We sell home cleaning appliances, and retailers are asking for a slim robot vacuum cleaner for daily use in flats and small houses.
It must work with the charging dock that we already supply.

1. Volume: 300,000 a year.
2. It cleans hard floors and short carpet, travels at 0.2 m/s or more, and climbs a 5° ramp.
3. It passes under furniture with 90 mm of clearance. The rigid body is at most 370 mm across in any direction, and it can turn round on the spot.
4. Mass: at most 3.5 kg when empty.
5. It holds at least 0.4 litre of dust, and carries 0.15 kg of it.
6. It clears dirt at least 30 mm beyond its own body, along walls and in corners.
7. Air that leaves the machine has passed a fine-dust filter of class E11.
8. It runs for 1.4 hours on a charge at an average of 25 W, and recharges within 8 hours.
9. Dock: 19 V, 0.6 A, through two contacts 75 mm apart, 45 mm behind the robot's nose and 8 mm above the floor. The dock sends a 38 kHz infrared beacon.
10. It notices a touch of 3 N or less from the front or either side, senses walls before it reaches them, doesn't drive down stairs, and stops when it is lifted.
11. The householder empties it, changes its filters, and removes hair and worn sweeping parts without tools.
12. It is started on the machine or over home Wi-Fi.
13. Duty: dry rooms, one full run a day for two years, about 1,000 hours.

Our own works mould, press, machine and assemble, and populate circuit boards. Regular suppliers cover castings, sheet metal, turned and headed parts, springs, rubber, foam, textiles, motors, cells and standard hardware.

The designer's answer:

**What the brief fixes**

Turning on the spot in a tight place calls for a round body with a driven wheel on each side. I set it at 332 mm across and 79 mm high.

- Climbing: at the limit of 3.65 kg with dust, the weight is 36 N. A 5° ramp takes 3.1 N, and I allow a tenth of the weight, 3.6 N, for carpet. The wheels must push with 6.7 N.
- Energy: 25 W × 1.4 h = 35 Wh.
- Fan life: 15,000 rpm × 60 × 1,000 h = 900 million turns.

**Sharing out a 332 mm circle**

The caster and charging pads lie at the front, then the battery, the fan, the roller and the bin. The drive axle is 8 mm behind the centre. The main board lies over the battery.

| Choice | Alternative | Why it loses |
|---|---|---|
| Bumper and infrared sensing | Laser turret on the lid | The top is at 79 mm, so only 11 mm is left below 90 |
| Wheels on sprung arms | Wheels fixed to the chassis | A wheel over a dip loses its load and spins |
| Roller motor above the roller, with a belt | Motor in line | 142 mm of core and 47 of motor leave 5 of the 194 between the wheel wells for bearings and reduction; a wider track would spend the 370 mm allowance |
| Filters flat in the bin's lid | Filters upright in its front wall | Above the inlet, even a 90 mm robot has about 42 × 190 mm, 80 cm²; the lid takes about 120 cm² |
| Brushless fan motor | Brushed motor | Its brushes would rub for 900 million turns |

**Wheels that follow the floor**

Each arm carries its motor and gears, so they stay in mesh as the wheel drops, and swings about the motor's axis. The arm is 47.8 mm long and swings 27°, which gives 22 mm of drop. A tension spring pulls with about 10 N at 32.8 mm above the pivot: 10.2 × 32.8 / 47.8 = 7 N at the tyre. The robot's weight folds the arm against its upper stop.

Three gear stages give (50/12)² × 44/12 = 63.7 to 1. The motor's 5,100 rpm becomes 80 rpm, or 0.27 m/s on a 65 mm tyre. At 0.17 N m each, the wheels push with 2 × 0.17 / 0.0325 = 10.5 N, against the 6.7 needed. The driver limits current to 0.53 A, about 0.45 N m at the wheel. A stall then loads the last gear's teeth with 450 / 13.2 = 34 N.

**Sweeping and lifting**

| Drive | Reduction | Output | Rated torque at output |
|---|---|---|---|
| Side brush | 49 to 1, three gear stages | 150 rpm | 0.035 N m |
| Roller | 3.25 to 1, toothed belt | 1,350 rpm | 0.045 N m |
| Fan | direct | 15,000 rpm | 0.006 N m |

The side brushes sweep a radius of 72 mm from centres 133 mm out, so they reach 39 mm past the body diagonally ahead, but only 106 + 72 − 166 = 12 mm straight to the side. Along a wall the control program must therefore stop every 60 mm and turn the robot 37° toward it and back. Each spindle lies 53° off the nose, so this points the 39 mm straight at the wall. At 30 mm past the body the sweep is still 71 mm wide, so the stops overlap. The turn brings the body 8 × sin 37° = 5 mm nearer, so the robot follows the wall 10 mm off. The roller has four TPE fins that skim a hard floor, and 112 nylon tufts that reach 1.5 mm past it for carpet. Its bearings are 688s. The side spindles and wheel axles are slow, and run in bronze bushes.

**One air path, sealed by soft foam**

Air enters at the roller and passes into the bin's front. It rises through mesh, foam and the pleated filter, runs forward through a duct, and leaves by the fan's scroll. Foam gaskets seal the bin's two mouths. They must be soft, because they push the bin against its latch; I estimate 9 N. The bin goes 1.2 mm past its latching point, so that the tongue can snap up.

**Feeling a touch from any side**

Two springs hold the bumper out with 1.3 N. It moves 3.2 mm rearward and 1.8 mm to each side. Its pins rest in V slots, so a side blow also drives it back. Straight slots would block that sideways movement. Each switch lever faces about 48° off the nose and trips at roughly half of either movement, when the springs push with at most 1.3 × 6.0 / 4.5 = 1.7 N.

Three boards behind a dark window carry wall sensors and beacon receivers. Three cliff sensors look down, and a switch above each arm trips when its wheel drops.

**Pieces at 300,000 a year**

This volume pays for hardened moulds, so most pieces are injection moulded. Walls are mostly 1.8 to 3 mm, with about 1° of draft and 0.6° on ribs. Undercuts are kept to where a slide earns its place, such as the bin's front, the motor sleeves and the guard's latches and catches.

| Pieces | Material | Process |
|---|---|---|
| Chassis, top shell, bumper and strip, housings, gear cases, wheel hubs, scroll, duct | PC-ABS | injection moulded |
| Bin, lid, top panel, window, lenses, light guide, guard, clamp strip | PC | injection moulded |
| Roller core and caps, impeller, filter frame | ABS | injection moulded; the core is then drilled and tufted |
| First and last gears, pulleys, caster cup, bin latch | acetal | injection moulded |
| Pinions, second gears, caster roller | PA6 | injection moulded |
| Brush hubs | PP | moulded, drilled, tufted |
| Tyres, roller fins | TPE | moulded over hub and core |
| Scraper | TPE | extruded, cut to length |
| Gaskets, foam filter, battery cushion | foam | die cut |
| Wheel axles, brush spindles, caster stem and axle | cold-heading steel | cold headed, grooved and knurled where needed, zinc plated |
| Springs | spring steel | coiled |
| Charging pads | brass, nickel plated | stamped and bent |
| Circuit boards | FR4 | placed and reflowed |

We buy the motors, battery, switches, bearings, bushes, belt, pins, screws, bristles, tape, mesh and fine filter.

**Power and leads**

Four 18650 cells give 14.4 V × 3.5 Ah = 50.4 Wh. Cheaper 2.6 Ah cells would give 37.4, and a loss of 7% with age would use up their margin over 35. These still hold 50.4 × 0.7 = 35.3 Wh after a loss of 30%. The charger delivers 0.6 A and starts without the controller, so a flat pack recovers. Motors, sensors and switches plug into one main board, which is to carry a Wi-Fi module. The start button has a small board of its own. The leads to battery, button and bumper have service loops, so each plug is made in the open.

**Building it and opening it again**

1. Build the wheel modules, side drives, roller head, fan, bin and caster.
2. Fit pads, cliff sensors, main switch and caster to the chassis, then the side drives, wheels, head and fan.
3. Screw down the main board, plug in the leads and slide in the bin.
4. Plug in the button's lead, lower the top shell and screw it from below.
5. Fit the bumper springs, bumper and strip.
6. Fit battery, door, roller, guard and side brushes.

The bin slides out on a finger latch and its lid folds right back. The filter tray pulls out by two tabs. Two latches free the guard and roller, and the side brushes pull off. The scraper lies under a clamp strip that snaps onto three catches of the guard, since screws would need a screwdriver; a fingernail frees each catch with about 4 N. The caster's clip is inside the body, so stem and clip stay there: the cup snaps onto the stem, and the roller's axle into prongs in the cup. I estimate that each pulls off with 15 N. The battery door needs a screwdriver.

**Check against the brief**

| Need | Verdict |
|---|---|
| 1. Volume | Met: processes chosen for 300,000 a year |
| 2. Speed, ramp, carpet | Speed met, 0.27 m/s against 0.2 at the motors' rated speed. Rated push is 10.5 N against 6.7; grip and carpet drag to be tested. Climbing isn't shown: at the ramp's foot the bin's underside, 129 mm behind the axle, needs 129 × tan 5° = 11.3 mm and has 10, so it grounds and takes weight off the wheels. It must start to rise less than 10 / tan 5° + 8 = 122 mm from the centre, not at 137, which costs the bin some room. For pick-up on both floors, the airflow through the filters has to be worked out, then tried |
| 3. Size, turning | Met: 79 mm high against 90, 332 mm across the rigid body against 370, wheels driven separately |
| 4. Mass | Estimated at 3 kg; to be weighed |
| 5. Dust | Room inside met: about 0.47 litre below the rim. The inlet has no flap, and starts 9.5 mm above the bin's floor, while 0.4 litre lies over 30 mm deep, so a full bin will spill when it is pulled out: missed. Keeping the dust in is to be tested once that is mended, as is carrying 0.15 kg |
| 6. Reach | Met in corners as it drives, 133 + 72 − 166 = 39 mm against 30. Along walls, driving straight reaches only 12 mm, so it depends on turning toward them at each stop, by a control program that isn't in the model yet. The sweep and the time it takes are to be tested |
| 7. Exhaust | E11 filter fitted; leakage past the seals to be tested |
| 8. Run and charge | 50.4 Wh against 35 when new, and 35.3 after a loss of 30%; two years bring 730 charges, so the cells' ageing is to be tested. Charging takes 3.5 / 0.6 = 5.8 h plus the final taper, against 8. Near full the pack draws 16.8 × 0.6 = 10.1 W of the dock's 11.4, and the logic rail up to 1.7, so how far this slows the charge is still to be calculated. Run and charge are to be tested too |
| 9. Dock | Contacts met: pads at 75 mm, 45 mm behind the nose, 8 mm up; beacon receivers fitted, finding the dock to be tested |
| 10. Sensing | Springs need at most 1.7 N at the trip; lever force, friction, stairs, walls and lifting to be tested |
| 11. Care without tools | Met for bin, filters, roller, side brushes, scraper and caster; the pull that frees scraper and caster is to be tested |
| 12. Starting | Button fitted; the main board is drawn bare, so the Wi-Fi module has yet to be laid out on it, then to be tested |
| 13. 1,000 hours | To be tested; the brushed motors are the likeliest limit. The side motors make 444 million turns, so their maker must confirm that life, or brushless ones replace them |

I accept these trade-offs:

- With every drive at its rating the pack gives 2.7 A, and lasts 1.3 hours.
- The arm springs weaken as the wheels drop, to about 1.6 N at the tyre at full drop.
- The brush hubs clear the floor by 3.4 mm, so a taller sharp-edged strip can touch them.
- The bumper senses a collision but doesn't absorb it. At 0.27 m/s a 3 kg robot carries 0.11 J, and the springs take under 0.01 J before the stops meet. Whether the stop ribs bear the rest stays open until their stress is calculated.

**Dust that spills from a full bin**

The bin's inlet still needs a remedy, which the model that follows doesn't have, and this holds up its release. The inlet ends 25.5 mm above the bin's floor, and 0.4 litre of dust lies over 30 mm deep. A flap inside the inlet would have to open and shut under that dust, and would cost some suction.

What has to be worked out is an inlet that lies above the dust, or a bin in which the dust lies lower, with the roller housing, the gasket and the bin's front to match. Whether it then fills, and keeps its dust when it is pulled out, needs a trial.

design.py (build123d, millimetres) builds the pieces and their assembly, and ends with product, the parts list, where each made piece names the folder of its shop programs. Its other words: bodies: what moves as one, the first standing still; joins: how the copies of a body hold; joints: a tree, each at 0 in the pose drawn; stops: copies that meet at the end of a range; couples: gears, screws, belts and cables; rolls: how it runs on the floor; springs: their two ends; cables: drawn only; order: each copy with the way it comes from, and how far; show: about six seconds of the product at work; along: threaded on before the wire is fixed; bends: pressed aside as the other moves; limbs: a latch, tab or flap that bends as part of its piece; yearly: how many are made in a year; spec: the ratings, loads, sizes and flows of such a product; drives: what moves each axis; tools: tool points with their payload. Part 1 of 4:

FILE: design.py
"""Robot vacuum cleaner, 332 x 79 mm. The nose points to -y, the robot's left is +x, the floor is z = 0."""

import functools
import math

from build123d import *


# ---------------------------------------------------------------- mouldings and screws
SHELL, BIN_WALL, WALL, THIN, RIB = 3.0, 2.5, 2.0, 1.8, 2.0  # chassis and top shell; bin; housings; covers; roots of ribs
DRAFT, RIB_DRAFT, SEAT_DRAFT = 1.0, 0.6, 0.52
PRESS = 0.04  # interference of shafts and axles in plastic, before their knurls, which add 0.15
BIG, SMALL = 2.9, 2.2  # thread-forming screws
PILOT, PILOT_DEPTH = {BIG: 2.4, SMALL: 1.8}, {BIG: 18, SMALL: 9}
CLEAR = {BIG: 3.2, SMALL: 2.5}
BOSS = {BIG: 6.2, SMALL: 4.6}
SIDES = (1, -1)  # left, right

# ---------------------------------------------------------------- body
BUMPER_R, REAR_R, FRONT_R, HEIGHT = 166, 162.5, 150.3, 79
FLOOR_Z, SPLIT_Z, DECK_Z, STEP_Z = 10, 21, 76, 73.7
FLOOR_TOP, CEILING_Z, LIP_Z = FLOOR_Z + SHELL, DECK_Z - SHELL, DECK_Z - WALL
CONE_R, CONE_SLOPE = 137, 0.36  # the underside rises outside this radius
SHOULDER_Z, RIM_OUT, RIM_IN = 62, 157, 152
END_X, END_Y, END_SLOPE, END_GAP = 164, 3.5, 0.35, 6.5  # the slanted gaps behind the bumper
PANEL_FLAT, PANEL_CORNER, PANEL_T = 139.5, 146, 3  # from the centre to a flat and to a corner
BUTTON_AT, BUTTON_HALF, RING_HALF, LAMP_AT, LAMP_D = (-50, -90), 8.2, 9.4, (-25, -88), 5
BUTTON_TRAVEL, BUTTON_PLAY, KEY_BOARD_Z, GUIDE_T = 0.3, 0.3, 63.8, 1.6
BUTTON_Z = CEILING_Z - GUIDE_T - BUTTON_PLAY
KEY_BOARD, KEY_SCREWS = (-21, 39, -11, 11), [(-17, 0), (35, 0)]  # about the button
TOWERS = [(60, -111), (-60, -111), (68, -39.5), (-64, -27.5), (146.5, -6.5), (-146.5, -6.5), (118.5, 79), (-118.5, 79)]
TOWER_D, TOWER_BORE, TOWER_Z, TOWER_SOCKET, REAR_RECESS_D = 10.9, 7.2, 58.5, 0.8, 15
FLOOR_RIBS = {  # on the left side, by the height of their tops
    19: [[(0, -18), (44, -18)], [(0, -31.5), (94.5, -31.5)], [(43.5, -45), (94.5, -45)], [(28, -54), (28, -10)], [(81, -45), (81, -18)], [(100.8, 79), (118.5, 79)]],
    32: [[(43.5, -18), (94.5, -18)], [(113.8, 44.8), (114.2, 48)], [(127.5, 29), (127.5, 31)], [(139.6, 17), (141.5, 17)]],
    35: [[(0, -45), (43.5, -45), (43.5, -18)]],
    48: [[(114.2, 48), (118.5, 79), (144, 62.5)], [(104, 79), (118.5, 79), (118.5, 102)], [(107, 48), (107, 106)], [(118.5, 79), (134, 79)]],
    52: [[(63, -59), (54, -59), (54, -104), (60, -111)], [(42.5, -64), (54, -64)], [(42.5, -74), (54, -74)], [(42.5, -84), (54, -84)], [(17, -104), (54, -104)]]}
DECK_RIBS = [[(0, -44), (92, -44), (92, 58), (50, 58)], [(76, -44), (76, -104), (0, -126)], [(56, -44), (56, 58)], [(92, 58), (115.8, 76.9)],
             [(56, 8), (92, 8)], [(92, -44), (124, -66)], [(0, -60), (76, -60)], [(0, -60), (0, -126)]]
BAY_RIBS = [[(0, 100), (98, 100)], [(30, 72), (30, 132)]]  # shallow, so that a bin that sags on its way in passes under them
VENT_ANGLES, VENT_W, VENT_Z = [29 + 2.2 * k for k in range(7)], 2.8, 44
ROCKER_ANGLE, ROCKER_R, ROCKER_Z, ROCKER_BODY = 163, 157, 29.3, (13.2, 8.6)

# ---------------------------------------------------------------- bumper
BUMPER_TRAVEL, BUMPER_FLOAT, BUMPER_IN = 3.2, 1.8, 162.2  # it gives rearward and to each side
STRIP_Z, STRIP_TOP, STRIP_IN, STRIP_OUT = 18.5, 20.7, 154, 165.6
STRIP_SCREW_R, STRIP_SCREW_ANGLES = 162, (15, 50, 80)  # from the nose
WINDOW_Z, WINDOW_TOP, WINDOW_END, WINDOW_SEAT, WINDOW_T = 30, 58.5, 84, 163.7, 1.9
GUIDE_PIN_AT, GUIDE_PIN_D, GUIDE_SLOPE, STOP_ANGLE, STOP_Z = (156, -17), 3.4, 40, 19.5, 40
SPRING_X, SPRING_Z, SPRING_Y, SPRING_D, SPRING_WIRE, SPRING_LENGTH = 36, 26, -157, 6, 0.4, 23.5
SWITCH_ANGLE, SWITCH_TURN, SWITCH_R, SWITCH_Z, PUSHER_AT = 29.5, 7, 142, 23, 18  # each lever faces 48 degrees off the nose
SWITCH_PITCH, SWITCH_T, LEVER_AT, LEVER_L, LEVER_T = 9.5, 6.4, (-8, 7.3), 20, 0.3  # KW11 microswitch
LEVER_FREE, LEVER_SET, LEVER_PRESSED = 12.7, 11.3, 4.2  # it trips at 7.6 degrees: after 1.5 of the bumper's travel, or 0.9 of its float
EYE_ANGLES, EYE_R, EYE_W, EYE_Z, EYE_SPAN, EYE_SCREW = (0, 38.5, -38.5), 158.4, 6.4, 45, 9, 7.8
EYE_LAMP_X, EYE_BAFFLE_X, BEACON_X, BEACON_SLOT, EYE_SOCKET_X = 14, 9.6, 4.6, (4.2, 8.2), 13.5  # along an obstacle board
EYE_REACH = 8  # each sensor's opening runs this far before and behind the wall, which is aslant at the side boards
CLIFF_ANGLES, CLIFF_R, CLIFF_L, CLIFF_W, CLIFF_SEAT, CLIFF_FACE = (0, 71.7, -71.7), 150.2, 28, 7.6, 14.5, 12.2
CLIFF_WELLS, WELL_D = (-3, 9), 3.6  # lamp and receiver
LENS_Z, LENS_EDGE, LENS_END, PRISM = 14.8, 0.5, 3.1, 25
BOARD_T, SMALL_BOARD_T = 1.6, 1.0

# ---------------------------------------------------------------- gears
FINE, COARSE, SHIFT, BACKLASH = 0.5, 0.6, 0.3, 0.06  # modules; pinions are shifted out, wheels in
PINION_TEETH, GEAR_TEETH, AXLE_TEETH, SPINDLE_TEETH = 12, 50, 44, 34
STAGE = FINE * (PINION_TEETH + GEAR_TEETH) / 2
AXLE_STAGE, SPINDLE_STAGE = (COARSE * (PINION_TEETH + z) / 2 for z in (AXLE_TEETH, SPINDLE_TEETH))
LAYERS, STACK = ((0.4, 3.4), (3.8, 7.1), (7.6, 12.2)), 12.7  # measured from the motor's wall
GEAR_PIN_D, GEAR_PIN_L, GEAR_BOSS_D, FIRST_BOSS, MOTOR_SHAFT, MOTOR_REACH = 2, 16, 4.4, 1.5, 2, 6
PIN_SINK = {1: 1, -1: 3}  # into the motor's wall and into the far one: the longest pin of ISO 2338 keeps 0.2 of end play
PIN_PRESS = 0.015  # light, so that the boss doesn't craze; the lid traps each pin
LEAD_IN, TONGUE_W, TONGUE_H = 0.3, 0.8, 1

# ---------------------------------------------------------------- drive wheels
TYRE_D, TYRE_W, TYRE_X, TREAD, TREAD_BLOCKS, RIM_D = 65, 14.5, 107.5, 1.5, 26, 56
AXLE_Y, AXLE_Z, ARM = 8, TYRE_D / 2, 2 * STAGE + AXLE_STAGE
PIVOT_Y, DROP = AXLE_Y - ARM, 27
ARM_X, ARM_R, ARM_IN, ARM_DEEP = 116, 15.9, 14.2, WALL + STACK
ARM_SCREWS, NOSE_SCREW, NOSE_SINK = [(39, 13.4), (39, -13.4)], (-10.3, 0), 2
SLEEVE, JOURNAL_R, TRUNNION_D = 22, 13.9, 7
SLEEVE_WINDOW = (-7, 7, -17.2, -1.2)  # it leaves 3 between tread and motor
HORN_AT, HORN_R, HORN_HOLE, HORN_T, HORN_RIBS = (-6, 32.8), 3.6, 2.6, 3, [(0, 124, 8), (4.2, 90, 4.5)]
AXLE_D, AXLE_TIP, AXLE_BOSS, AXLE_BUSH = 5, 4.4, 3, (5, 8, 4)  # ISO 2795 bush
AXLE_COLLAR_D, AXLE_COLLAR = 7.4, (AXLE_BOSS + 0.2, AXLE_BOSS + 1.4)
WELL_IN, WELL_OUT, WELL_STEP, WELL_FRONT, WELL_REAR = 97, 137, 120.5, -35.6, 42.5
WELL_TYRE_FRONT, WELL_ARM_REAR, WELL_NOSE, WELL_SADDLE = -31.3, 26.7, -56.4, 133.8
HOOD_Z, HOOD_SCREWS, ANCHOR_Y = 51.2, [(99, -61.6), (127.5, 33.5), (143.8, 17)], 22
HOOK_X, HOOK_Z, ARM_SPRING_D, ARM_SPRING_WIRE = ARM_X + ARM_DEEP - HORN_T / 2, AXLE_Z + HORN_AT[1], 7, 0.8
ARM_SPRING_Y = PIVOT_Y + HORN_AT[0] + HORN_HOLE / 2
ARM_SPRING_LENGTH = ANCHOR_Y + BOSS[SMALL] / 2 - ARM_SPRING_Y  # inside its hooks, which bear in the horn's hole and behind the post
PEG_AT, PEG_D, PEG_L, DROP_SWITCH_X, DROP_SWITCH_Z = (-12, 25), 3.2, 6, 113.6, 56.3  # the peg trips the switch at 20 of the wheel's 22 of drop
WHEEL_MOTOR = dict(d=24.4, length=30.8, boss=6.4, pitch=17, thread=3, shaft=MOTOR_SHAFT)  # RF-370

# ---------------------------------------------------------------- caster, pads, battery
CASTER_Y, CASTER_RECESS_R, CASTER_ROOF, CASTER_SOCKET_Z = -122, 22.5, 34.2, 48
CASTER_D, CASTER_W, TRAIL, CASTER_AXLE, CASTER_AXLE_L, STEM_D, STEM_FOOT = 25, 20, 6, 3, 28.6, 4, 27.4
CLIP_BORE, CLIP_GROOVE = 3.2, (CASTER_SOCKET_Z + 0.3, CASTER_SOCKET_Z + 0.95)  # DIN 6799
CUP_NECK_D, CUP_NECK = 3.4, (CASTER_ROOF - 2.3, CASTER_ROOF - 1)  # the stem's neck, for the cup's two catches
CUP_R, CUP_TOP, COLLAR_R, COLLAR_Y, COLLAR_Z = 21.9, 32, 16.3, 5.3, 8.5
PAD_X, PAD_Y, PAD_L, PAD_W, PAD_R, PAD_T, PAD_TAB, PAD_TAB_Y = 37.5, -121, 22, 16.7, 1.5, 0.5, 4, 9.45
PLINTH, PLINTH_Z, PLINTH_RAMP = (-53, 53, -134, -108), 8.5, 30
DOOR, DOOR_SCREW, DOOR_TAB_X = (-56, 56, -105, -54.2), (45, -96.7), 48
BAY, BAY_ROOF = (-40.5, 40.5, -95.1, -56.9), 52.2
PACK_AT, PACK_SIZE, CUSHION_T, PACK_RIB_Y = (-4.9, -76), (70, 37, 37), 3, 15.5  # four 18650 cells, two by two
MAIN_BOARD = [(-82, -52), (82, -52), (82, -116), (60, -132), (-60, -132), (-82, -116)]
BOARD_SCREWS, BOARD_RESTS = [(-30, -68), (24, -63), (0, -91)], [(63, -59), (-63, -59)]
NAMES, KEY_SOCKET = {1: "left", -1: "right"}, (20, KEY_BOARD[3] - 0.6, 90)
PLUG_Z, SENSOR_PLUG = TOWER_Z + BOARD_T + 2.5, 4.3  # the middle of a lying socket; the height of a standing one
SOCKETS = {  # on the main board: where each mouth lies and the way that it faces
    "battery": (36.3, -76, 0), "main switch": (-73, -52.6, 90), "fan": (-35.5, -52.6, 90), "roller": (-22, -52.6, 90), "button": (10, -80, 90),
    "pads": (-18, -131.4, 270), "front eye": (0, -131.4, 270), "front cliff": (14, -131.4, 270),
    **{f"{name} wheel": (side * 50.5, -52.6, 90) for side, name in NAMES.items()},
    **{f"{name} {kind}": (side * 81.4, y, 90 - side * 90) for side, name in NAMES.items() for kind, y in (("drop", -70), ("cliff", -79), ("brush", -89), ("eye", -100), ("bumper", -110))}}

# ---------------------------------------------------------------- side brushes
BRUSH_X, BRUSH_Y, BRUSH_REACH, BRUSH_ANGLE = 106, -81, 72, -45
MOUND_R, MOUND_Z, RECESS_R, RECESS_Z = 35.5, 8, 19, 17
HUB_R, HUB_Z, HUB_TOP, LUG_R, LUG_H, SQUARE = 14.2, 3.6, 13.8, 18, 5.7, 5
SQUARE_Z, KNOB_D, NECK_D, NECK = 7, 4.9, 4.1, (4.9, 6.4)  # the spindle's tip
FINGER_W, FINGER_T, FINGER_Z, FINGER_ROOT, BARB_Z = 3, 1.2, 4.6, 11.5, 5.3  # the hub's two catches
TUFT_D, TUFT_HOLE, TUFT_Z, TUFT_ROOT, TUFT_TILT, TUFT_BEND, TUFT_W = 3, 2.9, 7, 11.5, 10, 4.5, 12.5
TUFT_SHORT = 0.3  # a tuft's fold stops so far short of its hole's floor
SIDE_CASE_Z, SIDE_CASE_R, SIDE_CASE_IN = RECESS_Z + WALL, 14.8, 13.3
SIDE_LID_Z = SIDE_CASE_Z + WALL + STACK
SIDE_PINS = [(SPINDLE_STAGE + STAGE, 0), (SPINDLE_STAGE, 0)]
SIDE_MOTOR_ANGLE, SIDE_TURN = 110, {1: 178, -1: -27}  # one gear case serves both sides
SIDE_MOTOR_AT = (SIDE_PINS[0][0] + STAGE * math.cos(math.radians(SIDE_MOTOR_ANGLE)), STAGE * math.sin(math.radians(SIDE_MOTOR_ANGLE)))
SIDE_EARS, SPINDLE_BUSH = [(22, -17.3), (8, 24.3), (42.9, 13.2)], (8, 11, 6)  # ISO 2795 bush
SPINDLE_D, SPINDLE_COLLAR = SPINDLE_BUSH[0] - 0.06, (SIDE_CASE_Z + WALL + 0.05, SIDE_CASE_Z + WALL + 1.05)
SIDE_MOTOR = dict(d=32, length=19.5, boss=6.4, pitch=17, thread=2, shaft=MOTOR_SHAFT)  # RF-500

# ---------------------------------------------------------------- roller head
ROLLER_Y, ROLLER_Z, BRISTLE_R, CORE_D, CORE_BORE, CORE_HALF = 24, 19.8, 21.3, 19, 11.4, 71
ROLLER_R = ROLLER_Z  # the fins skim a hard floor, and the bristles reach 1.5 past it
TWIST, ROWS, ROW_TUFTS, ROW_PITCH, GROOVE_R, FLANGE_D, FLANGE_T = 36, 8, 28, 5, 8.3, 26, 1.6
BRISTLE_HOLE, BRISTLE_D, BRISTLE_ROOT, HOOP_W = 2, 2.05, 6.8, 1.8
GUARD, GUARD_Z, MOUTH = (-78.3, 86.7, -1.9, 61.5), 8.2, (-73, 73, 4.6, 42.3)
CLAMP_PINS, CLAMP_Y, CLAMP_T, CATCH_X, CATCH_W = (-66.5, -20.6, 20.6, 66.5), 54.2, 1.5, 45.5, 22
CLAMP_CATCHES, CLAMP_CATCH_Y = (-60, 0, 60), 51.9
GUARD_HOOKS, SCRAPER_HALF = (-60, 0, 68), 70.8
GRIP_Z, GRIP_T, GRIP_REACH, FLUTES, FLUTE_PITCH = 6, 1.2, 2.3, 4, 2.4  # the latches' finger lips; the flutes under each hook
DIMPLE, GUARD_DIMPLES = 0.4, [(-75.5, ROLLER_Y), (75.5, ROLLER_Y)]
HEAD_X, HEAD_END, HEAD_FRONT, HEAD_TOP, SILL_Y, BULGE_R = -75, 77.4, 0.4, 43.2, 64.5, 15.7
HEAD_EARS, HEAD_EAR_Z, HEAD_UNDER_SCREW = [(-19, -5.5), (48, -5.5), (91, 50)], 18.5, (-84.2, -5.8)
BEARING = (8, 16, 5)  # 688
BLOCK_X, BLOCK_HALF, BLOCK_L, PLUG = 74, 9.7, 7.5, 5.5
BELT_PITCH, BELT_W, BELT_T, PULLEY_TEETH, PULLEY_Z = 1.5, 6, 0.9, (52, 16), (5.7, 12.3)  # 1.5GT, 141 long, with 7 teeth in mesh at the motor
PULLEY_R = [z * BELT_PITCH / (2 * math.pi) - 0.23 for z in PULLEY_TEETH]
BELT_CENTRES, BELT_ANGLE, BELT_TAKE_UP, BELT_CASE_DEEP, BELT_SCREWS = 44.2, 47, 0.5, 16.7, [(27.3, 4.6), (2.7, 27.6)]
ROLLER_MOTOR_AT = (BELT_CENTRES * math.cos(math.radians(BELT_ANGLE)), BELT_CENTRES * math.sin(math.radians(BELT_ANGLE)))
ROLLER_MOTOR_REACH = PULLEY_Z[1] - 1
BELT_SEAT = BELT_CASE_DEEP - 0.5  # where the sunk screw heads bear
ROLLER_MOTOR = dict(d=27.7, length=47, boss=10, pitch=16, thread=2.5, shaft=2.3)  # RS-395

# ---------------------------------------------------------------- fan
FAN_AT, SCROLL_Z, DUCT_Z, DUCT_TOP, INLET_D = (16, -15), 44, 57.5, 68, 34
DUCT_END = SILL_Y - 0.3
IMPELLER_R, BLADES, VOLUTE_R, VOLUTE_STEP = 28, 9, 31, 2.4
FAN_FEET, FAN_EAR, FAN_POST_Z, MOUNT_T, DUCT_EARS = [(28.4, -19.9), (-32.7, -18.9)], (26, 41.2), 36, 2, [(44, 56), (-44, 56)]
FAN_MOTOR_REACH = 10.3
FAN_MOTOR = dict(d=28, length=20, boss=8, pitch=16, thread=2.5, shaft=3)
INLET, OUTLET, GASKET_W, GASKET_T = (58, 21, 38), (36, 59.5, 67.5), 4.5, 4.5  # half width, from z, to z

# ---------------------------------------------------------------- dust bin
BIN_FRONT, BIN_R, BIN_RIM, BIN_TOP, BAY_WALL_Y = 67.2, 162.3, 49.5, 69.5, 60.6
BIN_SIDE = [(98, BIN_FRONT), (100, 113), (107.6, 120)]
RAIL_X, RAIL_END, RAIL_T, RAIL_TAPER, KEEL_Z = 92.3, 105, 2, 3, 15
OVERTRAVEL = 1.2  # the bin goes so much further into its gaskets than the latch needs
NOTCH = [(31, 133.8), (39, 165)]
LATCH_Y, LATCH_HALF, LATCH_TRAVEL, LATCH_SEAT, LATCH_HOLE, CATCH_Y = 147, 21, 3, 22, 6.6, 139.4
LATCH_WASHER = (3.2, 9, 0.8)  # ISO 7093
LATCH_SPRING_D, LATCH_SPRING_WIRE, LATCH_SPRING_LENGTH = 9, 0.6, BIN_RIM + LATCH_TRAVEL - LATCH_SEAT
SEAL_T, SEAL_GAP = 2, 1.35  # foam, free and fitted
HINGE_Y, HINGE_X, KNUCKLE_R, KNUCKLE_WEB, LID_OPEN = 64.5, 76, 2.3, 7, 196  # the lid folds right back, until it lies against the bin's front
CLASP_X, CLASP_Y, CLASP_T, CLASP_L, CLASP_BITE = 100.4, (99.5, 106.3, 111.5), 1.6, 10, 0.7  # the lid's two spring hooks
HINGE_PIN, HINGE_GRIP = (2, 14), 0.01  # ISO 8741 grooved pin
LID_Z, TRAY_FLOOR, MESH_T, FOAM_T, PLEAT_T = BIN_RIM + SEAL_GAP, 1.4, 0.3, 2, 6
TAPE_T, TAPE_W, TAPE_GAP = 2, 9, 1.4  # foam round the tray, free and fitted
TRAY_OUT, TRAY_IN = BIN_WALL + TAPE_GAP, BIN_WALL + TAPE_GAP + 1.5  # within the bin's outline
TRAY_TOP = LID_Z + TRAY_FLOOR + MESH_T + FOAM_T + PLEAT_T
TRAY_RIBS_X, TRAY_RIB_Y, BIN_POSTS, BIN_GATE = (-42, 0, 42), 101, [(67, 143.5), (-67, 143.5)], (0, 96)


# ================================================================ sketches
def polar(r, angle):
    return r * math.cos(math.radians(angle)), r * math.sin(math.radians(angle))


def on_rim(r, angle):
    """A place at radius r, so many degrees from the nose toward the left; its -y points outward."""
    return Rot(0, 0, angle) * Pos(0, -r)


def paired(values):
    return [side * v for v in values for side in SIDES]


def spot(place, *at):
    """Where a point of a placed piece lies."""
    return tuple((place * Pos(*at)).position)


def disc(d, *places):
    with BuildSketch() as s:
        with Locations(*(places or [(0, 0)])):
            Circle(d / 2)
    return s.sketch


def shape(*corners):
    """A polygon; a third number rounds that corner."""
    with BuildSketch() as s:
        Polygon(*[c[:2] for c in corners], align=None)
        for x, y, r in (c for c in corners if len(c) > 2 and c[2]):
            fillet(s.vertices().sort_by_distance((x, y, 0))[0], r)
    return s.sketch


def slab(x0, x1, y0, y1, r=0):
    return shape((x0, y0, r), (x1, y0, r), (x1, y1, r), (x0, y1, r))


def block(length, width, r=0):
    return slab(-length / 2, length / 2, -width / 2, width / 2, r)


def both_ends(corners):
    """Corners on the left side, and their mirror images."""
    return [*corners, *[(-c[0], *c[1:]) for c in reversed(corners)]]


def symmetric(*corners):
    return shape(*both_ends(corners))


def handed(outline, side):
    with BuildSketch() as s:
        add(outline if side > 0 else outline.mirror(Plane.YZ))
    return s.sketch


def both(outline):
    return outline + handed(outline, -1)


def grown(outline, by, kind=Kind.INTERSECTION):
    with BuildSketch() as s:
        add(outline)
        if by:
            offset(amount=by, kind=kind)
    return s.sketch


def oval(r0, at, r1):
    """What a taut band encloses round a circle at the origin and another one."""
    way, lean = math.degrees(math.atan2(at[1], at[0])), math.degrees(math.acos((r0 - r1) / math.hypot(*at)))
    near = [Vector(polar(r0, way + a)) for a in (lean, 180, -lean)]
    far = [Vector(at) + Vector(polar(r1, way + a)) for a in (-lean, 0, lean)]
    with BuildSketch() as s:
        with BuildLine():
            ThreePointArc(*near)
            Line(near[2], far[0])
            ThreePointArc(*far)
            Line(far[2], near[0])
        make_face()
    return s.sketch


def round_square(flat, corner):
    """Eight tangent arcs that pass the axes at flat and the diagonals at corner."""
    small = flat - 4.5 * (corner - flat)
    c = (corner - small) * math.sqrt(0.5)
    large = (2 * c * c - 2 * c * flat + flat**2 - small**2) / (2 * (flat - c - small))
    turn = math.degrees(math.asin(c / (large - small)))
    with BuildSketch() as s:
        with BuildLine():
            for a in range(0, 360, 90):
                CenterArc(polar(flat - large, a), large, a - turn, 2 * turn)
                CenterArc(polar(corner - small, a + 45), small, a + turn, 90 - 2 * turn)
        make_face()
    return s.sketch


@functools.cache
def teeth(module, count):
    """Involute teeth of 20 degrees; the first lies on +x."""
    shift, angle = SHIFT if count == PINION_TEETH else -SHIFT, math.radians(20)
    pitch, involute = module * count / 2, lambda a: math.tan(a) - a
    base, root, tip = pitch * math.cos(angle), pitch - module * (1.25 - shift), pitch + module * (0.95 + shift)
    thick = module * (math.pi / 2 + 2 * shift * math.tan(angle)) - BACKLASH
    half = lambda r: math.degrees(thick / (2 * pitch) + involute(angle) - involute(math.acos(min(base / r, 1))))
    flank = (root, (root + tip) / 2, tip)
    up, down = ([polar(r, way * half(r)) for r in flank] for way in (-1, 1))
    with BuildLine() as tooth:
        ThreePointArc(*up)
        Line(up[2], down[2])
        ThreePointArc(*down)
        Line(down[0], polar(root, 360 / count - half(root)))
    return Face(Wire([edge.rotate(Axis.Z, 360 * k / count) for k in range(count) for edge in tooth.edges()]))


# ================================================================ features, for use inside BuildPart
def pad(outline, z0, z1, draft=DRAFT, mode=Mode.ADD, on=Plane.XY):
    """Extrudes from z0 to z1, narrowing on the way."""
    with BuildPart() as prism:
        extrude(outline, abs(z1 - z0), taper=draft)
    add(on.location * Pos(0, 0, z0) * (prism.part if z1 > z0 else prism.part.mirror(Plane.XY)), mode=mode)


def pocket(outline, z0, z1, draft=DRAFT, on=Plane.XY):
    pad(outline, z0, z1, draft, Mode.SUBTRACT, on)


def hole(d, z0, z1, *places, on=Plane.XY):
    pocket(disc(d, *places), z0, z1, 0, on)


def bore(d, mouth, end, *places):
    """A deep hole that narrows to d at its end."""
    pocket(disc(d + 2 * abs(end - mouth) * math.tan(math.radians(RIB_DRAFT)), *places), mouth, end, RIB_DRAFT)


def pilot(size, mouth, end, *places):
    """A tapered hole for a thread-forming screw."""
    pocket(disc(PILOT[size] + 0.06, *places), mouth, end, RIB_DRAFT)


def seat(d, mouth, end, *places):
    """The press seat of a bush or bearing: it enters at size through a lead-in and tightens on its way."""
    pocket(disc(d, *places), mouth, end, SEAT_DRAFT)
    pocket(disc(d + 0.5, *places), mouth, mouth + math.copysign(0.5, end - mouth), 30)


def lead_in(d, mouth, way, *places):
    """A chamfer at the mouth of a hole that runs along way."""
    pocket(disc(d + 2 * LEAD_IN, *places), mouth, mouth + way * 2 * LEAD_IN, 30)


def turned(*corners, arc=360, mode=Mode.ADD, on=Plane.XY):
    """Revolves a profile of (r, z) corners; an arc is centred on the nose."""
    with BuildPart() as ring:
        revolve(Plane.XZ * shape(*corners), Axis.Z, arc)
    add(on.location * Rot(0, 0, 270 - arc / 2) * ring.part, mode=mode)


def ridge(corners, x0, x1, draft=DRAFT, mode=Mode.ADD):
    """Extrudes a profile of (y, z) corners along x; its ends lean in upward, or downward if draft is negative."""
    low, high = min(c[1] for c in corners) - 1, max(c[1] for c in corners) + 1
    with BuildPart() as bar:
        pad(shape(*corners), x0 - 1, x1 + 1, 0, on=Plane.YZ)
        pad(slab(x0, x1, -200, 200), *((low, high) if draft > 0 else (high, low)), abs(draft), Mode.INTERSECT)
    add(bar.part, mode=mode)


def webs(lines, z0, z1, draft=RIB_DRAFT):
    """Ribs along polylines on the left side, and their mirror images."""
    with BuildPart() as ribs:
        for line in lines:
            for a, b in zip(map(Vector, line), map(Vector, line[1:])):
                pad(both(Plane((a + b) / 2, x_dir=b - a, z_dir=(0, 0, 1)) * block((b - a).length + RIB, RIB)), z0, z1, draft)
    add(ribs.part)


def along_x(y, z):
    """A work plane whose axis runs along x through (y, z)."""
    return Plane((0, y, z), x_dir=(0, 1, 0), z_dir=(1, 0, 0))


def posts(size, z0, z1, *places):
    """Screw bosses with their pilot holes, open at z1."""
    pad(disc(BOSS[size] + 2 * abs(z1 - z0) * math.tan(math.radians(RIB_DRAFT)), *places), z0, z1, RIB_DRAFT)
    pilot(size, z1, z1 - math.copysign(min(abs(z1 - z0), PILOT_DEPTH[size]), z1 - z0), *places)


# ================================================================ outlines that several pieces share
def behind(gap):
    """All that lies behind the bumper's slanted ends by more than gap."""
    return symmetric(*[(x, END_Y + gap + END_SLOPE * (x - END_X)) for x in (125, 185)], (185, 185))


def cone_z(r):
    return FLOOR_Z + CONE_SLOPE * (r - CONE_R)


def rear_profile(inset, low, high):
    """The rear wall with its chamfer, as (r, z) corners."""
    lean = lambda z: REAR_R - inset - 0.012 * (z - SPLIT_Z)
    rate = (lean(SHOULDER_Z) + inset - RIM_OUT) / (HEIGHT - SHOULDER_Z)
    return [(lean(low), low), (lean(SHOULDER_Z), SHOULDER_Z), (lean(SHOULDER_Z) - rate * (high - SHOULDER_Z), high)]


def panel_outline(more=0):
    return round_square(PANEL_FLAT + more, PANEL_CORNER + more)


def button_outline(half):
    return round_square(half, half * 1.1)


def well_outline():
    """Inside the curb round the left wheel and its arm."""
    return shape((WELL_IN - 0.4, WELL_NOSE, 2), (WELL_SADDLE, WELL_NOSE, 2.5), (WELL_SADDLE, WELL_FRONT - 0.4), (WELL_OUT + 0.4, WELL_FRONT - 0.4),
                 (WELL_OUT + 0.4, WELL_ARM_REAR + 0.4, 2), (WELL_STEP + 0.4, WELL_ARM_REAR + 0.4), (WELL_STEP + 0.4, WELL_REAR + 0.4, 2), (WELL_IN - 0.4, WELL_REAR + 0.4, 2))


def bay_outline(more=0):
    """The room that the bin slides into."""
    (x0, _), (x1, y1), (x2, y2) = BIN_SIDE
    return grown(symmetric((x0 + 0.6, SILL_Y), (x1 + 0.6, y1 - OVERTRAVEL), (x2 + 0.6, y2 - OVERTRAVEL), (x2 + 0.6, 185)), more)


def bin_outline(inset=0):
    return grown(symmetric(*BIN_SIDE, (BIN_SIDE[2][0] + 6, 125.5), (BIN_SIDE[2][0] + 6, 185)), -inset) & disc(2 * (BIN_R - inset))


def chamber_outline(inset=0):
    """The bin without the latch's pocket."""
    return bin_outline(inset) - grown(symmetric(*NOTCH), inset)


def guide_slot():
    """Where a bumper pin may go, about its place of rest: the springs centre it in a V, and a blow from the side rides it up one flank."""
    rise = BUMPER_FLOAT * math.tan(math.radians(GUIDE_SLOPE))
    return grown(shape((0, 0.03), *both_ends([(BUMPER_FLOAT, rise), (BUMPER_FLOAT, rise + 0.5), (0.4, BUMPER_TRAVEL + 0.3)])), GUIDE_PIN_D / 2 + 0.03, Kind.ARC)


def side_case_outline(r):
    return grown(shape((2, 0), SIDE_PINS[0], SIDE_MOTOR_AT), r, Kind.ARC)


def volute(more=0):
    """The fan's spiral, clockwise from its tongue to its outlet."""
    r, a, (x, y) = VOLUTE_R + more, VOLUTE_STEP, (-1.2, -1)
    tongue, mouth = 15 - more, 40 - more
    start = math.degrees(math.asin((tongue - y) / r))
    with BuildSketch() as s:
        with BuildLine():
            wide = CenterArc((x + a, y + a), r + 2 * a, 90, 90)
            CenterArc((x, y + a), r + a, 180, 90)
            narrow = CenterArc((x, y), r, 270, 90 + start)
            Polyline(narrow @ 1, (mouth, tongue), (mouth, (wide @ 0).Y), wide @ 0)
        make_face()
        if more:
            fillet(s.vertices().sort_by_distance(narrow @ 1)[0], 1.5)
    return s.sketch


def duct_outline(more=0):
    x, y, half = *FAN_AT, OUTLET[0]
    return grown(shape((x - 19.5, y - 19.5, 18.5), (half, y - 19.5, 18.5), (half, SILL_Y + 4), (-half, SILL_Y + 4), (-half, 50, 12), (x - 19.5, 5, 20)), more)


# ================================================================ places
BRUSHES = [(side * BRUSH_X, BRUSH_Y) for side in SIDES]
SIDE_DRIVE = {side: Pos(side * BRUSH_X, BRUSH_Y) * Rot(0, 0, SIDE_TURN[side]) for side in SIDES}
ARM_FRAME = {side: Plane((side * ARM_X, PIVOT_Y, AXLE_Z), x_dir=(0, 1, 0), z_dir=(side, 0, 0)).location for side in SIDES}
BELT_FRAME = Plane((HEAD_X, ROLLER_Y, ROLLER_Z), x_dir=(0, -1, 0), z_dir=(-1, 0, 0)).location
FLIP, ROW_TURNS = Rot(180, 0, 0), [Rot(360 * k / ROWS, 0, 0) for k in range(ROWS)]
BUMP_SWITCH = {side: on_rim(SWITCH_R, side * SWITCH_ANGLE) * Pos(0, 0, SWITCH_Z + SWITCH_T / 2) * Rot(0, 0, side * SWITCH_TURN) * (Rot(0, 0, 180) if side > 0 else FLIP) for side in SIDES}
PUSHER = on_rim(SWITCH_R, SWITCH_ANGLE) * Rot(0, 0, SWITCH_TURN + 180) * Pos(*LEVER_AT) * Rot(0, 0, LEVER_SET) * Pos(PUSHER_AT, LEVER_T)  # on the left lever's face
PEG_END = PIVOT_Y + spot(Rot(0, 0, -DROP), *PEG_AT)[0] + PEG_D / 2
DROP_SWITCH_Y = PEG_END + LEVER_T + LEVER_L * math.sin(math.radians(LEVER_PRESSED)) + LEVER_AT[1]
DROP_SWITCH = {side: Pos(side * DROP_SWITCH_X, DROP_SWITCH_Y, DROP_SWITCH_Z + SWITCH_T / 2) * (FLIP if side > 0 else Rot(0, 0, 180)) for side in SIDES}
ROCKER = Rot(0, 0, ROCKER_ANGLE + 90) * Pos(0, -ROCKER_R)
CLIFFS = [on_rim(CLIFF_R, a) for a in CLIFF_ANGLES]
LENSES = [Pos(x, 0) * Rot(0, 0, turn) for x, turn in zip(CLIFF_WELLS, (0, 180))]
STRIP_SCREWS = [spot(on_rim(STRIP_SCREW_R, a), 0, 0)[:2] for a in paired(STRIP_SCREW_ANGLES)]
EYE_SCREWS = [spot(on_rim(EYE_R, a + b), 0, 0)[:2] for a in EYE_ANGLES for b in paired([EYE_SCREW])]
BUMP_SCREWS = [spot(BUMP_SWITCH[side], x, 0)[:2] for side in SIDES for x in paired([SWITCH_PITCH / 2])]
SIDE_SCREWS = [spot(SIDE_DRIVE[side], *at)[:2] for side in SIDES for at in SIDE_EARS]
HOOD_POSTS = [(side * x, y) for side in SIDES for x, y in HOOD_SCREWS]
DOOR_SCREWS = [(x, DOOR_SCREW[1]) for x in paired([DOOR_SCREW[0]])]
FAN_POSTS = [(FAN_AT[0] + x, FAN_AT[1] + y) for x, y in FAN_FEET]
KEY_POSTS = [(BUTTON_AT[0] + x, BUTTON_AT[1] + y) for x, y in KEY_SCREWS]
PAD_SLOTS = [(x, PAD_Y + y) for x in paired([PAD_X]) for y in paired([PAD_TAB_Y])]


# ================================================================ body
def underside(inset):
    """The chassis as one solid up to the split, or what lies inset within its skin."""
    top = SPLIT_Z + bool(inset)
    with BuildPart() as plan:
        pad(disc(2 * (FRONT_R - inset)), top, 0)
        pad(behind(END_GAP + inset), top, 0)
        if not inset:
            pad(disc(2 * (RECESS_R + WALL) + 0.4, *BRUSHES) + disc(TOWER_D + 0.3, *TOWERS[4:6]), top, 0)
    with BuildPart() as tub:
        pad(disc(2 * BUMPER_R), FLOOR_Z + inset, top, 0)
        with Locations(*BRUSHES):
            turned((0, MOUND_Z + inset), (RECESS_R + 6, MOUND_Z + inset, 30), (MOUND_R + 5, FLOOR_Z + 1 + inset), (0, FLOOR_Z + 1 + inset))
        edge = REAR_R - inset
        turned((0, 4), (CONE_R - (FLOOR_Z + inset - 4) / CONE_SLOPE, 4), (edge - 0.2, cone_z(edge - 0.2) + inset), (edge, top), (0, top), mode=Mode.INTERSECT)
        with BuildPart():  # the pads' plinth, whose front is a ramp
            (x0, x1, front, rear), z = PLINTH, PLINTH_Z + inset
            pad(grown(slab(x0, x1, -BUMPER_R, rear, 3), -0.9 * inset), top, z)
            pocket(shape((front, 0), (front, z), (front - 40, z + 40 * math.tan(math.radians(PLINTH_RAMP))), (front - 40, 0)), x0 - 1, x1 + 1, 0, on=Plane.YZ)
        add(plan.part, mode=Mode.INTERSECT)
    return tub.part

def make_chassis():
    cliff_block = block(CLIFF_L + 3.6, CLIFF_W + 3.4, 2.5)
    tower_seat = TOWER_Z - TOWER_SOCKET - WALL
    bay_top = BAY_ROOF + SHELL
    with BuildPart() as skin:
        add(underside(0))
        with Locations(*CLIFFS):
            pad(cliff_block, SPLIT_Z, CLIFF_FACE)
        with BuildPart(mode=Mode.SUBTRACT):
            add(underside(SHELL))
            with Locations(*CLIFFS):
                pocket(cliff_block, FLOOR_Z, SPLIT_Z + 2)
        with BuildPart():  # the bulge under the belt pulley
            pad(disc(2 * BULGE_R), -WELL_IN - 1, GUARD[0] + 1, 0, on=along_x(ROLLER_Y, ROLLER_Z))
            pad(block(400, 400), 0, FLOOR_Z + 1, 0, Mode.INTERSECT)
    with BuildPart() as envelope:
        add(underside(SHELL / 2))
        pad(disc(2 * REAR_R - WALL), SPLIT_Z - 0.5, HEIGHT, 0)
    with BuildPart() as p:
        # what stands on the floor
        pad(both(grown(well_outline(), WALL + 0.4, Kind.ARC)), MOUND_Z, AXLE_Z, RIB_DRAFT)
        pocket(both(grown(well_outline(), 0.25)), AXLE_Z + 1, MOUND_Z - 1, RIB_DRAFT)
        pad(bay_outline(THIN), MOUND_Z, SPLIT_Z, RIB_DRAFT)
        pad(disc(TOWER_D, *TOWERS), MOUND_Z, TOWER_Z, RIB_DRAFT)
        pad(disc(REAR_RECESS_D + 2 * WALL, *TOWERS[6:]), MOUND_Z, RECESS_Z + WALL)
        pad(disc(2 * (RECESS_R + WALL), *BRUSHES), MOUND_Z, SIDE_CASE_Z)
        pad(disc(2 * (CASTER_RECESS_R + SHELL) + 0.3, (0, CASTER_Y)), MOUND_Z, CASTER_ROOF + SHELL, RIB_DRAFT)
        pad(disc(STEM_D + 4.4, (0, CASTER_Y)), CASTER_ROOF, CASTER_SOCKET_Z)
        pad(grown(slab(*DOOR, 4), WALL), MOUND_Z, FLOOR_TOP + THIN)
        pad(grown(slab(*BAY, 1), SHELL), MOUND_Z, bay_top, RIB_DRAFT)
        pad(slab(-12, 12, BAY[2] - 5.5, BAY[2] - 1), MOUND_Z, CASTER_ROOF + 1, RIB_DRAFT)
        pad(disc(12, *DOOR_SCREWS), MOUND_Z, FLOOR_TOP + 3.6)
        pad(disc(9, HEAD_UNDER_SCREW), MOUND_Z, FLOOR_TOP + 1.6)
        for top, lines in FLOOR_RIBS.items():
            webs(lines, FLOOR_Z, top)
        posts(SMALL, FLOOR_TOP + 2, 21, *DOOR_SCREWS)
        posts(SMALL, BAY_ROOF + 0.8, TOWER_Z, *BOARD_SCREWS)
        posts(SMALL, MOUND_Z, SWITCH_Z, *BUMP_SCREWS)
        posts(BIG, FLOOR_TOP - 0.5, FAN_POST_Z, *FAN_POSTS)
        posts(SMALL, FLOOR_TOP - 0.5, HEAD_EAR_Z, *HEAD_EARS)
        posts(SMALL, MOUND_Z + 1, SIDE_LID_Z - 9, *SIDE_SCREWS)
        posts(BIG, MOUND_Z, AXLE_Z, *HOOD_POSTS)
        with Locations(*BOARD_RESTS):
            pad(block(8, 2.2), MOUND_Z, TOWER_Z, RIB_DRAFT)
            pad(block(2.2, 8), MOUND_Z, TOWER_Z, RIB_DRAFT)
        seat_y = SPRING_Y + SPRING_LENGTH
        with Locations(*[(x, 0) for x in paired([SPRING_X])]):  # troughs of the bumper springs
            pad(slab(-5, 5, seat_y - 7.5, seat_y + 1.9), MOUND_Z, SPRING_Z + 4, RIB_DRAFT)
            pocket(slab(-3.2, 3.2, seat_y - 11, seat_y + 0.05), SPRING_Z + 5, MOUND_Z, RIB_DRAFT)
            pad(slab(-0.8, 0.8, seat_y - 7.5, seat_y + 1), MOUND_Z, SPRING_Z - SPRING_D / 2, RIB_DRAFT)
        with Locations(ROCKER):  # the main switch slides down into this panel
            pad(slab(-11, 11, -0.1, THIN + 0.1), FLOOR_TOP, ROCKER_Z + 5.5, RIB_DRAFT)
            pocket(block(ROCKER_BODY[0] + 0.4, 8), ROCKER_Z + 6, ROCKER_Z - ROCKER_BODY[1] / 2, RIB_DRAFT)
        add(envelope.part, mode=Mode.INTERSECT)
        add(skin.part)
        with BuildPart(mode=Mode.SUBTRACT):  # screw towers, side brush recesses, cliff windows, pad slots
            pad(disc(TOWER_BORE, *TOWERS), MOUND_Z, tower_seat, RIB_DRAFT)
            pad(disc(REAR_RECESS_D, *TOWERS[6:]), MOUND_Z, RECESS_Z)
            pad(disc(CLEAR[BIG], *TOWERS), tower_seat, TOWER_Z, 0)
            pad(disc(BOSS[BIG] + 0.3, *TOWERS), TOWER_Z - TOWER_SOCKET, TOWER_Z, 0)
            pad(disc(5.8, HEAD_UNDER_SCREW), FLOOR_Z, FLOOR_TOP, 0)
            pad(disc(CLEAR[SMALL], HEAD_UNDER_SCREW), FLOOR_TOP, FLOOR_TOP + 2, 0)
            pad(disc(2 * RECESS_R, *BRUSHES), MOUND_Z - 1, RECESS_Z)
            pad(disc(SPINDLE_BUSH[1] + 3.6, *BRUSHES), RECESS_Z, SIDE_CASE_Z, 0)
            pad(disc(GEAR_BOSS_D + 0.5, *[spot(SIDE_DRIVE[side], *SIDE_PINS[1])[:2] for side in SIDES]), RECESS_Z, SIDE_CASE_Z, 0)  # a boss of the gear case clocks it here
            with Locations(*CLIFFS):
                pad(block(CLIFF_L + 0.7, CLIFF_W + 0.7, 1.2), CASTER_ROOF + SHELL + 1, CLIFF_SEAT, RIB_DRAFT)
                pad(block(CLIFF_L - 2.2, CLIFF_W - 1.4, 1.2), CLIFF_SEAT, CLIFF_FACE - 1)
            with Locations(*PAD_SLOTS):
                pad(block(PAD_TAB + 0.6, 1.2), PLINTH_Z - 0.5, PLINTH_Z + SHELL + 0.5, 0)
        with BuildPart(mode=Mode.SUBTRACT):  # wheel wells, roller opening, pulley trough, bin bay
            pad(both(shape((WELL_IN, WELL_TYRE_FRONT, 2), (ARM_X - 0.5, WELL_TYRE_FRONT), (ARM_X - 0.5, WELL_FRONT), (WELL_OUT, WELL_FRONT, 2), (WELL_OUT, WELL_ARM_REAR, 2),
                           (WELL_STEP, WELL_ARM_REAR, 4), (WELL_STEP, WELL_REAR, 2), (WELL_IN, WELL_REAR, 2))), 3, FLOOR_TOP + 3, RIB_DRAFT)
            add([saddles(side) for side in SIDES])
            pad(both(slab(ARM_X - 0.5, WELL_SADDLE - 0.5, WELL_FRONT - 4, WELL_FRONT + 1)), FLOOR_TOP + 1, FLOOR_TOP - 0.5, 0)  # the arm's lower stop
            pad(grown(slab(*GUARD, 1.5), 0.4), 3, FLOOR_TOP + 0.5, RIB_DRAFT)
            turned((0, -94.2), (BULGE_R - THIN, -93.8), (BULGE_R - THIN, -80.2), (BLOCK_HALF + 0.5, -80.1), (BLOCK_HALF + 0.5, -77), (0, -77), on=along_x(ROLLER_Y, ROLLER_Z))
            pad(bay_outline(), MOUND_Z, SPLIT_Z + 1, RIB_DRAFT)
        with BuildPart(mode=Mode.SUBTRACT):  # caster recess, battery bay, the door's seat
            pad(disc(2 * CASTER_RECESS_R + 0.3, (0, CASTER_Y)), MOUND_Z, CASTER_ROOF, RIB_DRAFT)
            pad(disc(STEM_D + 0.4, (0, CASTER_Y)), CASTER_SOCKET_Z, CASTER_ROOF, SEAT_DRAFT)
            pad(grown(slab(*DOOR, 4), 0.3), FLOOR_Z - 1, FLOOR_TOP)
            pad(slab(*BAY, 1), FLOOR_Z, BAY_ROOF, RIB_DRAFT)
            pad(disc(8.4, *DOOR_SCREWS), FLOOR_Z, FLOOR_TOP + 1.8, 0)
            pad(disc(PILOT[SMALL], *DOOR_SCREWS), FLOOR_TOP, 21, 0)
            pad(both(slab(DOOR_TAB_X - 4, DOOR_TAB_X + 4, DOOR[3] - 5, DOOR[3] + 4)), FLOOR_TOP + 3, FLOOR_TOP - 0.2)
            pad(Pos(*SOCKETS["battery"][:2]) * block(7, 13, 0.5), bay_top + 1, BAY_ROOF - 1)  # the battery's socket reaches through
        with BuildPart():  # the bin's rails, and the ribs that the battery lies against
            nose = [(RAIL_X + RAIL_TAPER - 0.2, RAIL_END, 1), (RAIL_X, RAIL_END - 2.5 * RAIL_TAPER)]
            pad(both(shape((RAIL_X, SILL_Y - 1), (BIN_SIDE[0][0] + 1.2, SILL_Y - 1), (BIN_SIDE[1][0] + 1, RAIL_END), *nose)), SPLIT_Z, SPLIT_Z - RAIL_T)
            keel = [(SILL_Y - 1, SPLIT_Z - 1), (RAIL_END - 0.6, SPLIT_Z - 1), (RAIL_END - 0.7, KEEL_Z + RAIL_TAPER), (RAIL_END - 2 * RAIL_TAPER, KEEL_Z), (SILL_Y - 1, KEEL_Z)]
            for side in SIDES:  # a keel under each rail fills the groove's height
                ridge(keel, *sorted((side * (RAIL_X + RAIL_TAPER + 0.2), side * (RAIL_X + RAIL_TAPER + 1.8))), -DRAFT)
            for y in paired([PACK_RIB_Y]):
                pad(slab(PACK_AT[0] + PACK_SIZE[0] / 2, BAY[1] + 0.5, PACK_AT[1] + y - 1, PACK_AT[1] + y + 1), BAY_ROOF + 0.5, 20, RIB_DRAFT)
    return p.part


def saddles(side):
    """The seats that an arm swings in: half in the chassis, half in the hood."""
    axis = along_x(PIVOT_Y, AXLE_Z)
    with BuildPart() as p:
        pad(disc(2 * JOURNAL_R + 0.3), side * (WELL_IN - 4), side * (WELL_IN + 1), 0, on=axis)
        pad(disc(TRUNNION_D + 0.3), side * (WELL_SADDLE - 1), side * (WELL_OUT + 4), 0, on=axis)
    return p.part


def top_form(inset):
    """The top shell as one solid, or the room inside it."""
    low, deck = SPLIT_Z - bool(inset), CEILING_Z if inset else DECK_Z
    wall = rear_profile(inset, low, HEIGHT - 1.2 * inset)
    rim = [(RIM_IN + 1.6, wall[2][1]), (RIM_IN + 1, deck)] if inset else [(RIM_IN + 0.6, HEIGHT, 1), (RIM_IN - 0.6, deck)]
    with BuildPart() as form:
        turned((0, low), wall[0], (*wall[1], 6), (*wall[2], 0 if inset else 1.2), *rim, (0, deck))
        pad(behind(END_GAP + inset), low - 1, HEIGHT + 1, RIB_DRAFT, Mode.INTERSECT)
        pad(disc(2 * (FRONT_R - inset)), low, STEP_Z - inset, RIB_DRAFT)
        pad(panel_outline(-0.4 - inset), STEP_Z - 4, deck)
    return form.part


def make_top_shell():
    bin_x, (pin_x, pin_y) = BIN_SIDE[2][0] + 1.4, GUIDE_PIN_AT
    with BuildPart() as p:
        add(top_form(0))
        add(top_form(SHELL), mode=Mode.SUBTRACT)
        # the bin's opening, and the exhaust slots beside it
        pocket(slab(-bin_x, bin_x, 110, 180), SPLIT_Z - 1, BIN_TOP + 0.5, RIB_DRAFT)
        with Locations(*[on_rim(REAR_R - 1, side * (90 + a)) for side in SIDES for a in VENT_ANGLES]):
            pocket(block(VENT_W + 0.3, 6), SPLIT_Z - 1, VENT_Z, RIB_DRAFT)
        with Locations(ROCKER):
            pocket(slab(-10, 10, -9, -1), SPLIT_Z - 1, ROCKER_Z + 7.5)
            pad(slab(-1.1, 1.1, 4.2, 9), CEILING_Z + 0.5, ROCKER_Z + ROCKER_BODY[1] / 2 + 0.1, RIB_DRAFT)
        # notches in the front wall for towers, leads, springs and switches
        pocket(disc(TOWER_D + 1.6, *TOWERS[4:6]), SPLIT_Z - 1, TOWER_Z + 0.5, RIB_DRAFT)
        notches = [(EYE_ANGLES, 9.5, EYE_Z + 5), (CLIFF_ANGLES[1:], 10, 42), (paired([SWITCH_ANGLE]), 27, SWITCH_Z + 9)]
        for angles, width, top in notches:
            with Locations(*[on_rim(FRONT_R - 1, a) for a in angles]):
                pocket(block(width, 7), SPLIT_Z - 1, top)
        roof = SPRING_Z + SPRING_D / 2 + 0.3
        pad(both(slab(SPRING_X - 1.1, SPRING_X + 1.1, -144, SPRING_Y + SPRING_LENGTH - 1)), STEP_Z - 1, roof, RIB_DRAFT)  # closes each spring's trough to a socket
        pocket(both(slab(SPRING_X - 6, SPRING_X + 6, -155, -139)), SPLIT_Z - 1, roof)
        pocket(disc(2 * SIDE_CASE_R + 0.4, *BRUSHES), SPLIT_Z - 1, SIDE_LID_Z + WALL + 0.5, RIB_DRAFT)
        pad(slab(7, 15, -FRONT_R - 0.2, 1.3 - FRONT_R), SPLIT_Z, SPLIT_Z + 6)  # the gate's flat
        # tabs that hold the bumper's strip down and guide its pins
        with Locations(*[on_rim(FRONT_R, a) for a in paired([19.5])]):
            pad(slab(-4.5, 4.5, -7.2, 1), SPLIT_Z, SPLIT_Z + WALL)
        edge = [(pin_x + 4.3, pin_y - 3.9, 2), (pin_x + 5.1, pin_y + 2.5), (pin_x + 5.1, pin_y + 7.2, 2)]  # slanted along the bumper's wall, which floats toward it
        pad(both(shape((FRONT_R - 2.4, pin_y - 3.9), *edge, (pin_x - 3.4, pin_y + 7.2), (pin_x - 5.5, pin_y + 3.9), (FRONT_R - 2.1, pin_y + 3.9))), SPLIT_Z, SPLIT_Z + WALL, 0)
        pocket(both(Pos(pin_x, pin_y) * guide_slot()), SPLIT_Z, SPLIT_Z + WALL, 0)
        # bosses, the bin's guides and catch, stiffening ribs
        with BuildPart():
            posts(BIG, CEILING_Z + 0.3, TOWER_Z - TOWER_SOCKET, *TOWERS)
            pad(disc(2 * FRONT_R - 1.8), STEP_Z - 0.3, SPLIT_Z, RIB_DRAFT, Mode.INTERSECT)
        pilot(BIG, TOWER_Z - TOWER_SOCKET, TOWER_Z + 10, *TOWERS[4:6])
        posts(SMALL, CEILING_Z + 0.5, KEY_BOARD_Z + BOARD_T, *KEY_POSTS)
        (x0, y0), (x1, y1) = BIN_SIDE[0], (BIN_SIDE[1][0] - 0.7, CLASP_Y[0] - 2)
        pad(both(shape((x0 + 0.4, y0 - 1), (x0 + 2.8, y0 - 1), (x1 + 2.8, y1), (x1 + 0.4, y1))), CEILING_Z + 0.5, SPLIT_Z + 0.3, RIB_DRAFT)
        pad(both(slab(DUCT_EARS[0][0] + 5, x0 + 2, BAY_WALL_Y - 2.4, BAY_WALL_Y)), CEILING_Z + 0.5, HEAD_TOP + 0.6, RIB_DRAFT)
        pad(both(slab(HEAD_END + 3.5, x0 + 2.8, BAY_WALL_Y - 2.8, BAY_WALL_Y + 0.2) + slab(x0 + 0.4, x0 + 2.8, BAY_WALL_Y, y0)), CEILING_Z + 0.5, SPLIT_Z + 0.3, RIB_DRAFT)
        pad(slab(57, 92, -6.2, -3.8) + slab(50.8, 53.2, 31, BAY_WALL_Y - 1), CEILING_Z + 0.5, HEAD_TOP + 0.6, RIB_DRAFT)  # baffles of the exhaust
        for x in paired([60]):  # they hold the bin's front down once it is home, and lead it in
            ridge([(BIN_FRONT + 1, CEILING_Z + 0.5), (BIN_FRONT + 1.1, BIN_TOP + 0.3), (BIN_FRONT + 11, BIN_TOP + 0.3), (BIN_FRONT + 48, CEILING_Z + 0.5)], x - 0.7, x + 0.7, -DRAFT)
        pad(slab(-14, 14, CATCH_Y, CATCH_Y + THIN), CEILING_Z + 0.5, BIN_TOP + 0.5)
        pad(both(slab(5.2, 6.8, CATCH_Y + 1, RIM_OUT + 0.4)), CEILING_Z + 0.5, BIN_TOP + 0.5)  # the freed tongue rides out under these
        webs(DECK_RIBS, CEILING_Z + 0.5, CEILING_Z - 3, 0)
        webs(BAY_RIBS, CEILING_Z + 0.5, CEILING_Z - 1.2, 0)
        pocket(Pos(*BUTTON_AT) * button_outline(RING_HALF + 0.2) + disc(LAMP_D + 0.4, LAMP_AT), CEILING_Z, DECK_Z, 0)
    return p.part


def make_top_panel():
    with BuildPart() as p:
        pad(panel_outline(), 0, PANEL_T)
        fillet(p.faces().sort_by(Axis.Z)[-1].edges(), 0.6)
        pocket(Pos(*BUTTON_AT) * button_outline(RING_HALF + 0.1) + disc(LAMP_D + 0.2, LAMP_AT), 0, PANEL_T, 0)
    return p.part


def make_light_guide():
    """The lit ring round the button and the Wi-Fi lamp. z = 0 bears on the top shell's underside."""
    lamp, top = (LAMP_AT[0] - BUTTON_AT[0], LAMP_AT[1] - BUTTON_AT[1]), SHELL + PANEL_T
    foot = KEY_BOARD_Z + BOARD_T - CEILING_Z
    with BuildPart() as p:
        pad(slab(-13, lamp[0] + 5, -12, 12, 3), 0, -GUIDE_T)
        pad(button_outline(RING_HALF), 0, top, RIB_DRAFT)
        pad(disc(LAMP_D - 0.1, lamp), 0, top, RIB_DRAFT)
        pocket(button_outline(BUTTON_HALF + 0.2), -GUIDE_T, top + 0.5, RIB_DRAFT)
        pocket(disc(2.2, lamp), -GUIDE_T, top - 1.2)
        pad(disc(2.6, *[(x, y) for x in (-11, lamp[0] + 2) for y in paired([9.4])]), -1, foot)  # feet on the board
    return p.part


def make_button():
    """z = 0 is the top of its flange. It rests on the switch, clear of the light guide, so that no tolerance holds the switch down."""
    top = HEIGHT - BUTTON_Z
    with BuildPart() as p:
        pad(button_outline(BUTTON_HALF + 1), 0, -1)
        pad(button_outline(BUTTON_HALF), 0, top, RIB_DRAFT)
        fillet(p.faces().sort_by(Axis.Z)[-1].edges(), 0.4)
        pocket(button_outline(BUTTON_HALF - 1.3), -1, top - 1.4)
        pad(disc(2.8), top - 1, KEY_BOARD_Z + BOARD_T + 5 - BUTTON_Z)
    return p.part


def make_battery_door():
    with BuildPart() as p:
        pad(slab(*DOOR, 4), FLOOR_TOP, FLOOR_Z + 0.1)
        pad(disc(8, *DOOR_SCREWS), FLOOR_TOP, FLOOR_TOP + 1.8)
        hole(2 * CASTER_RECESS_R + 0.6, FLOOR_Z, FLOOR_TOP, (0, CASTER_Y))
        hole(5, FLOOR_Z, FLOOR_TOP + 0.2, *DOOR_SCREWS)
        hole(CLEAR[SMALL], FLOOR_Z, FLOOR_TOP + 2, *DOOR_SCREWS)
        pad(both(slab(DOOR_TAB_X - 3, DOOR_TAB_X + 3, DOOR[3] - 2.8, DOOR[3] + 2.6)), FLOOR_TOP, FLOOR_TOP + 1.4)
    return p.part


def make_charging_pad(folded=True):
    """z = 0 is the contact face. Its two tabs are folded over inside the chassis."""
    r, y = PAD_T, PAD_TAB_Y - PAD_T / 2
    top, reach = PAD_T + SHELL, 3.5
    straight = top - r + math.pi / 2 * (r + PAD_T / 2) + reach - r
    end = [(y + PAD_T, top + PAD_T, r + PAD_T), (y - reach, top + PAD_T), (y - reach, top), (y, top, r)] if folded else [(y + PAD_T, straight), (y, straight)]
    with BuildPart() as p:
        pad(block(PAD_L, PAD_W, PAD_R), 0, PAD_T, 0)
        pad(both(shape((y - 3, 0), (y + PAD_T, 0, r + PAD_T), *end, (y, PAD_T, r), (y - 3, PAD_T))), -PAD_TAB / 2, PAD_TAB / 2, 0, on=Plane.YZ)
    return p.part
